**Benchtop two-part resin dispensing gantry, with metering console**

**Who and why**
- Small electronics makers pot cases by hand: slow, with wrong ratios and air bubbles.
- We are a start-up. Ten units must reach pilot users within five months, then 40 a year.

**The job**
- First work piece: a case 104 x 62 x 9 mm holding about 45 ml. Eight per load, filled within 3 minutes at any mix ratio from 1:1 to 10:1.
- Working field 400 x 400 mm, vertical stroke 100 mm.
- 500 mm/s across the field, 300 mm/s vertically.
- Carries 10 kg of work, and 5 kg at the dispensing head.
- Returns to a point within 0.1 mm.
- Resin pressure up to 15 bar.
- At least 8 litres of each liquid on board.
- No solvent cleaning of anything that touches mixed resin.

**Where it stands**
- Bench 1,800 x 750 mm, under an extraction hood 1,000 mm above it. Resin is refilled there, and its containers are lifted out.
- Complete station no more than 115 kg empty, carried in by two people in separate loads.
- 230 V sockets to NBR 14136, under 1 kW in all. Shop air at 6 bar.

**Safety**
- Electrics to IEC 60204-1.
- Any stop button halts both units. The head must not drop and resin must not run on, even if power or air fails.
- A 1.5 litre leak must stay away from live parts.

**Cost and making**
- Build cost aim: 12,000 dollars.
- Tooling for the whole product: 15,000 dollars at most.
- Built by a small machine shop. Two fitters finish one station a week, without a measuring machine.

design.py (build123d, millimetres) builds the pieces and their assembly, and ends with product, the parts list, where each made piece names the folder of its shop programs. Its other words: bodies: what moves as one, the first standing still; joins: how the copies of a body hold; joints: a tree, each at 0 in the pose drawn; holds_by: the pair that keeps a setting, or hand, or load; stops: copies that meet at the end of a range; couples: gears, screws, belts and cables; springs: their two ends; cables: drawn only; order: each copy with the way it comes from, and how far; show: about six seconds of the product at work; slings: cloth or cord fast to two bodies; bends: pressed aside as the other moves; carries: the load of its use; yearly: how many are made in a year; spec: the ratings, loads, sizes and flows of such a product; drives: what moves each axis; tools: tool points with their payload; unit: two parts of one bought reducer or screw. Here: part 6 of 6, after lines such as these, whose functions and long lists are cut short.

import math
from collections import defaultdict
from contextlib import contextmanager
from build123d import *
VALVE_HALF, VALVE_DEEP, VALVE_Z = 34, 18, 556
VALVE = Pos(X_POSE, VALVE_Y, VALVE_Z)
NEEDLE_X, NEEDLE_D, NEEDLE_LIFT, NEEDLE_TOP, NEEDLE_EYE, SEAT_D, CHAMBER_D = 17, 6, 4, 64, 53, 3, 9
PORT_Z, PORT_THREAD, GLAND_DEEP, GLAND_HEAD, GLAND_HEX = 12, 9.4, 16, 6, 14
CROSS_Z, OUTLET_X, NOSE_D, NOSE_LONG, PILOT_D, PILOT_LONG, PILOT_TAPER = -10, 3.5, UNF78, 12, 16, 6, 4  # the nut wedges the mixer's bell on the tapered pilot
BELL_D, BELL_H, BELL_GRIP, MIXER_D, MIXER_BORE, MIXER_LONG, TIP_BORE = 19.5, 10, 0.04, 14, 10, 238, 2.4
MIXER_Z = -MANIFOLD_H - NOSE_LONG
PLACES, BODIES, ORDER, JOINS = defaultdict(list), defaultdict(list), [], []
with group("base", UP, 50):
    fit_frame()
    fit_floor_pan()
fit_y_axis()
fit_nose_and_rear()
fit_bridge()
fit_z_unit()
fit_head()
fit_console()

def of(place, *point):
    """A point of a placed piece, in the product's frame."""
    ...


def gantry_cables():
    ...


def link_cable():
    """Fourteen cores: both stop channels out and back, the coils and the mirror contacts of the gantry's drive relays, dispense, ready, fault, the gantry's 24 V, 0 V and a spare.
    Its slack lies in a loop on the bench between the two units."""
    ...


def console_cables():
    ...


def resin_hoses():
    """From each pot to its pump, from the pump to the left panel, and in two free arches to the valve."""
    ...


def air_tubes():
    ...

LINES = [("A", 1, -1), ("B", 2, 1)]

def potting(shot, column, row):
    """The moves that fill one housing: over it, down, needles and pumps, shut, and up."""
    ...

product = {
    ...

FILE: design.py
    # Gantry, 230 V 2 A: fused inlet, two-pole rocker and terminal blocks to the control supply, and through both drive relays in series to the drive supply.
    #   Earth: a bar on the floor pan, with one way each for the inlet, the frame, the fascia, the rear panel and the terminal blocks.
    # Gantry, 48 V 7.3 A: from the drive supply straight to the three drivers (X and Y 2.8 A, Z 4 A), each with its motor cable.
    # Gantry, 24 V 2.5 A: the motion board (1 A), which gives step and direction and feeds the fan and the I/O port.
    #   Z brake (0.25 A): from the board's brake output through a contact of each drive relay and the Z driver's brake contact, on two cores of the Z motor cable.
    #   That contact is shut only while the servo holds torque, so a fault or a loss of 48 V sets the brake; the driver's alarm contact opens the ready line.
    # Gantry, 5 V 0.5 A from the board's converter: controller, three home switches, three panel buttons and the pendant port.
    #   Each kind of lead has its own plug on the board: JST XH with 2 poles for the brake, 3 for a home switch, 4 for a driver, 5 for the link and 6 for the panel buttons;
    #   JST PH with 2 poles for the fan and 4 for the pendant.
    # Console, 230 V 2 A: cord, isolator and two-pole breaker to the control supply, and through both drive relays in series to the drive supply.
    #   Earth: a bar on the tray, with one way each for the cord, the front, right and back panels, the top and the terminal blocks, which earth the left panel and the lid.
    #   The toothed slot nuts bond the frame to the tray, and the pots are bonded to the top by their screws.
    #   The lid is opened for service only; as it needs no tool, every mains terminal under it is finger-safe.
    # Console, 48 V 7.3 A: from the drive supply straight to the two pump drivers (4 A each); one cable takes each motor and its encoder.
    # Console, 24 V 2.5 A: fused terminal blocks to the PLC and its outputs, the safety relay and the fan; none of these is switched by a stop.
    #   Pressure sensors: the PLC's analogue inputs. Selector, lamp, touch panel and solenoid valve: the PLC.
    #   Dispense: the board's output 8 sinks a PLC input in a group of its own, whose common is the gantry's 24 V from the link, so it is off whenever the gantry is.
    # Stop chain: both stop buttons lie in series in both channels of the safety relay, the gantry's by way of the link cable.
    #   Two of its contacts each feed one drive relay in each unit, and the third lies in the solenoid valve's lead:
    #   a stop cuts both drive supplies, sets the Z brake and shuts the needles. A signal contact tells the PLC.
    #   The start button is wired to its reset input, in series with the mirror contacts of all four drive relays, so a welded one bars the reset.
    #   It only switches the drives on; a cycle is started from the gantry's panel buttons.
    # Air, 5 bar: filter regulator, manifold, then the solenoid valve for both needles, and a shut-off valve and regulator for each pot. Without air the springs shut the needles.
    # Each electric lead is one sheathed cable with all its cores
    "cables": [*gantry_cables(), link_cable(), *console_cables(), *resin_hoses(), *air_tubes()],
    "order": ORDER,
    "show": [*potting(1, 0, 0), *potting(2, 3, 1), {"move": {"x": 0, "y": 0, "z": 0}, "seconds": 1.2}],
    "carries": [{"on": ["Fixture-1"], "newtons": 100}],
    "spec": {"grams": 95000, "volts": 230, "watts": 820,
             "flows": [{"of": "resin", "bar": 15, "in": list(of(VALVE, side * (VALVE_HALF - 12), 0, PORT_Z)), "out": list(of(VALVE, side * OUTLET_X, 0, MIXER_Z)),
                        "open": {f"needle {line}": NEEDLE_LIFT}, "shut": {"needle A": 0, "needle B": 0}, "bore": TIP_BORE} for line, _, side in LINES]},
}
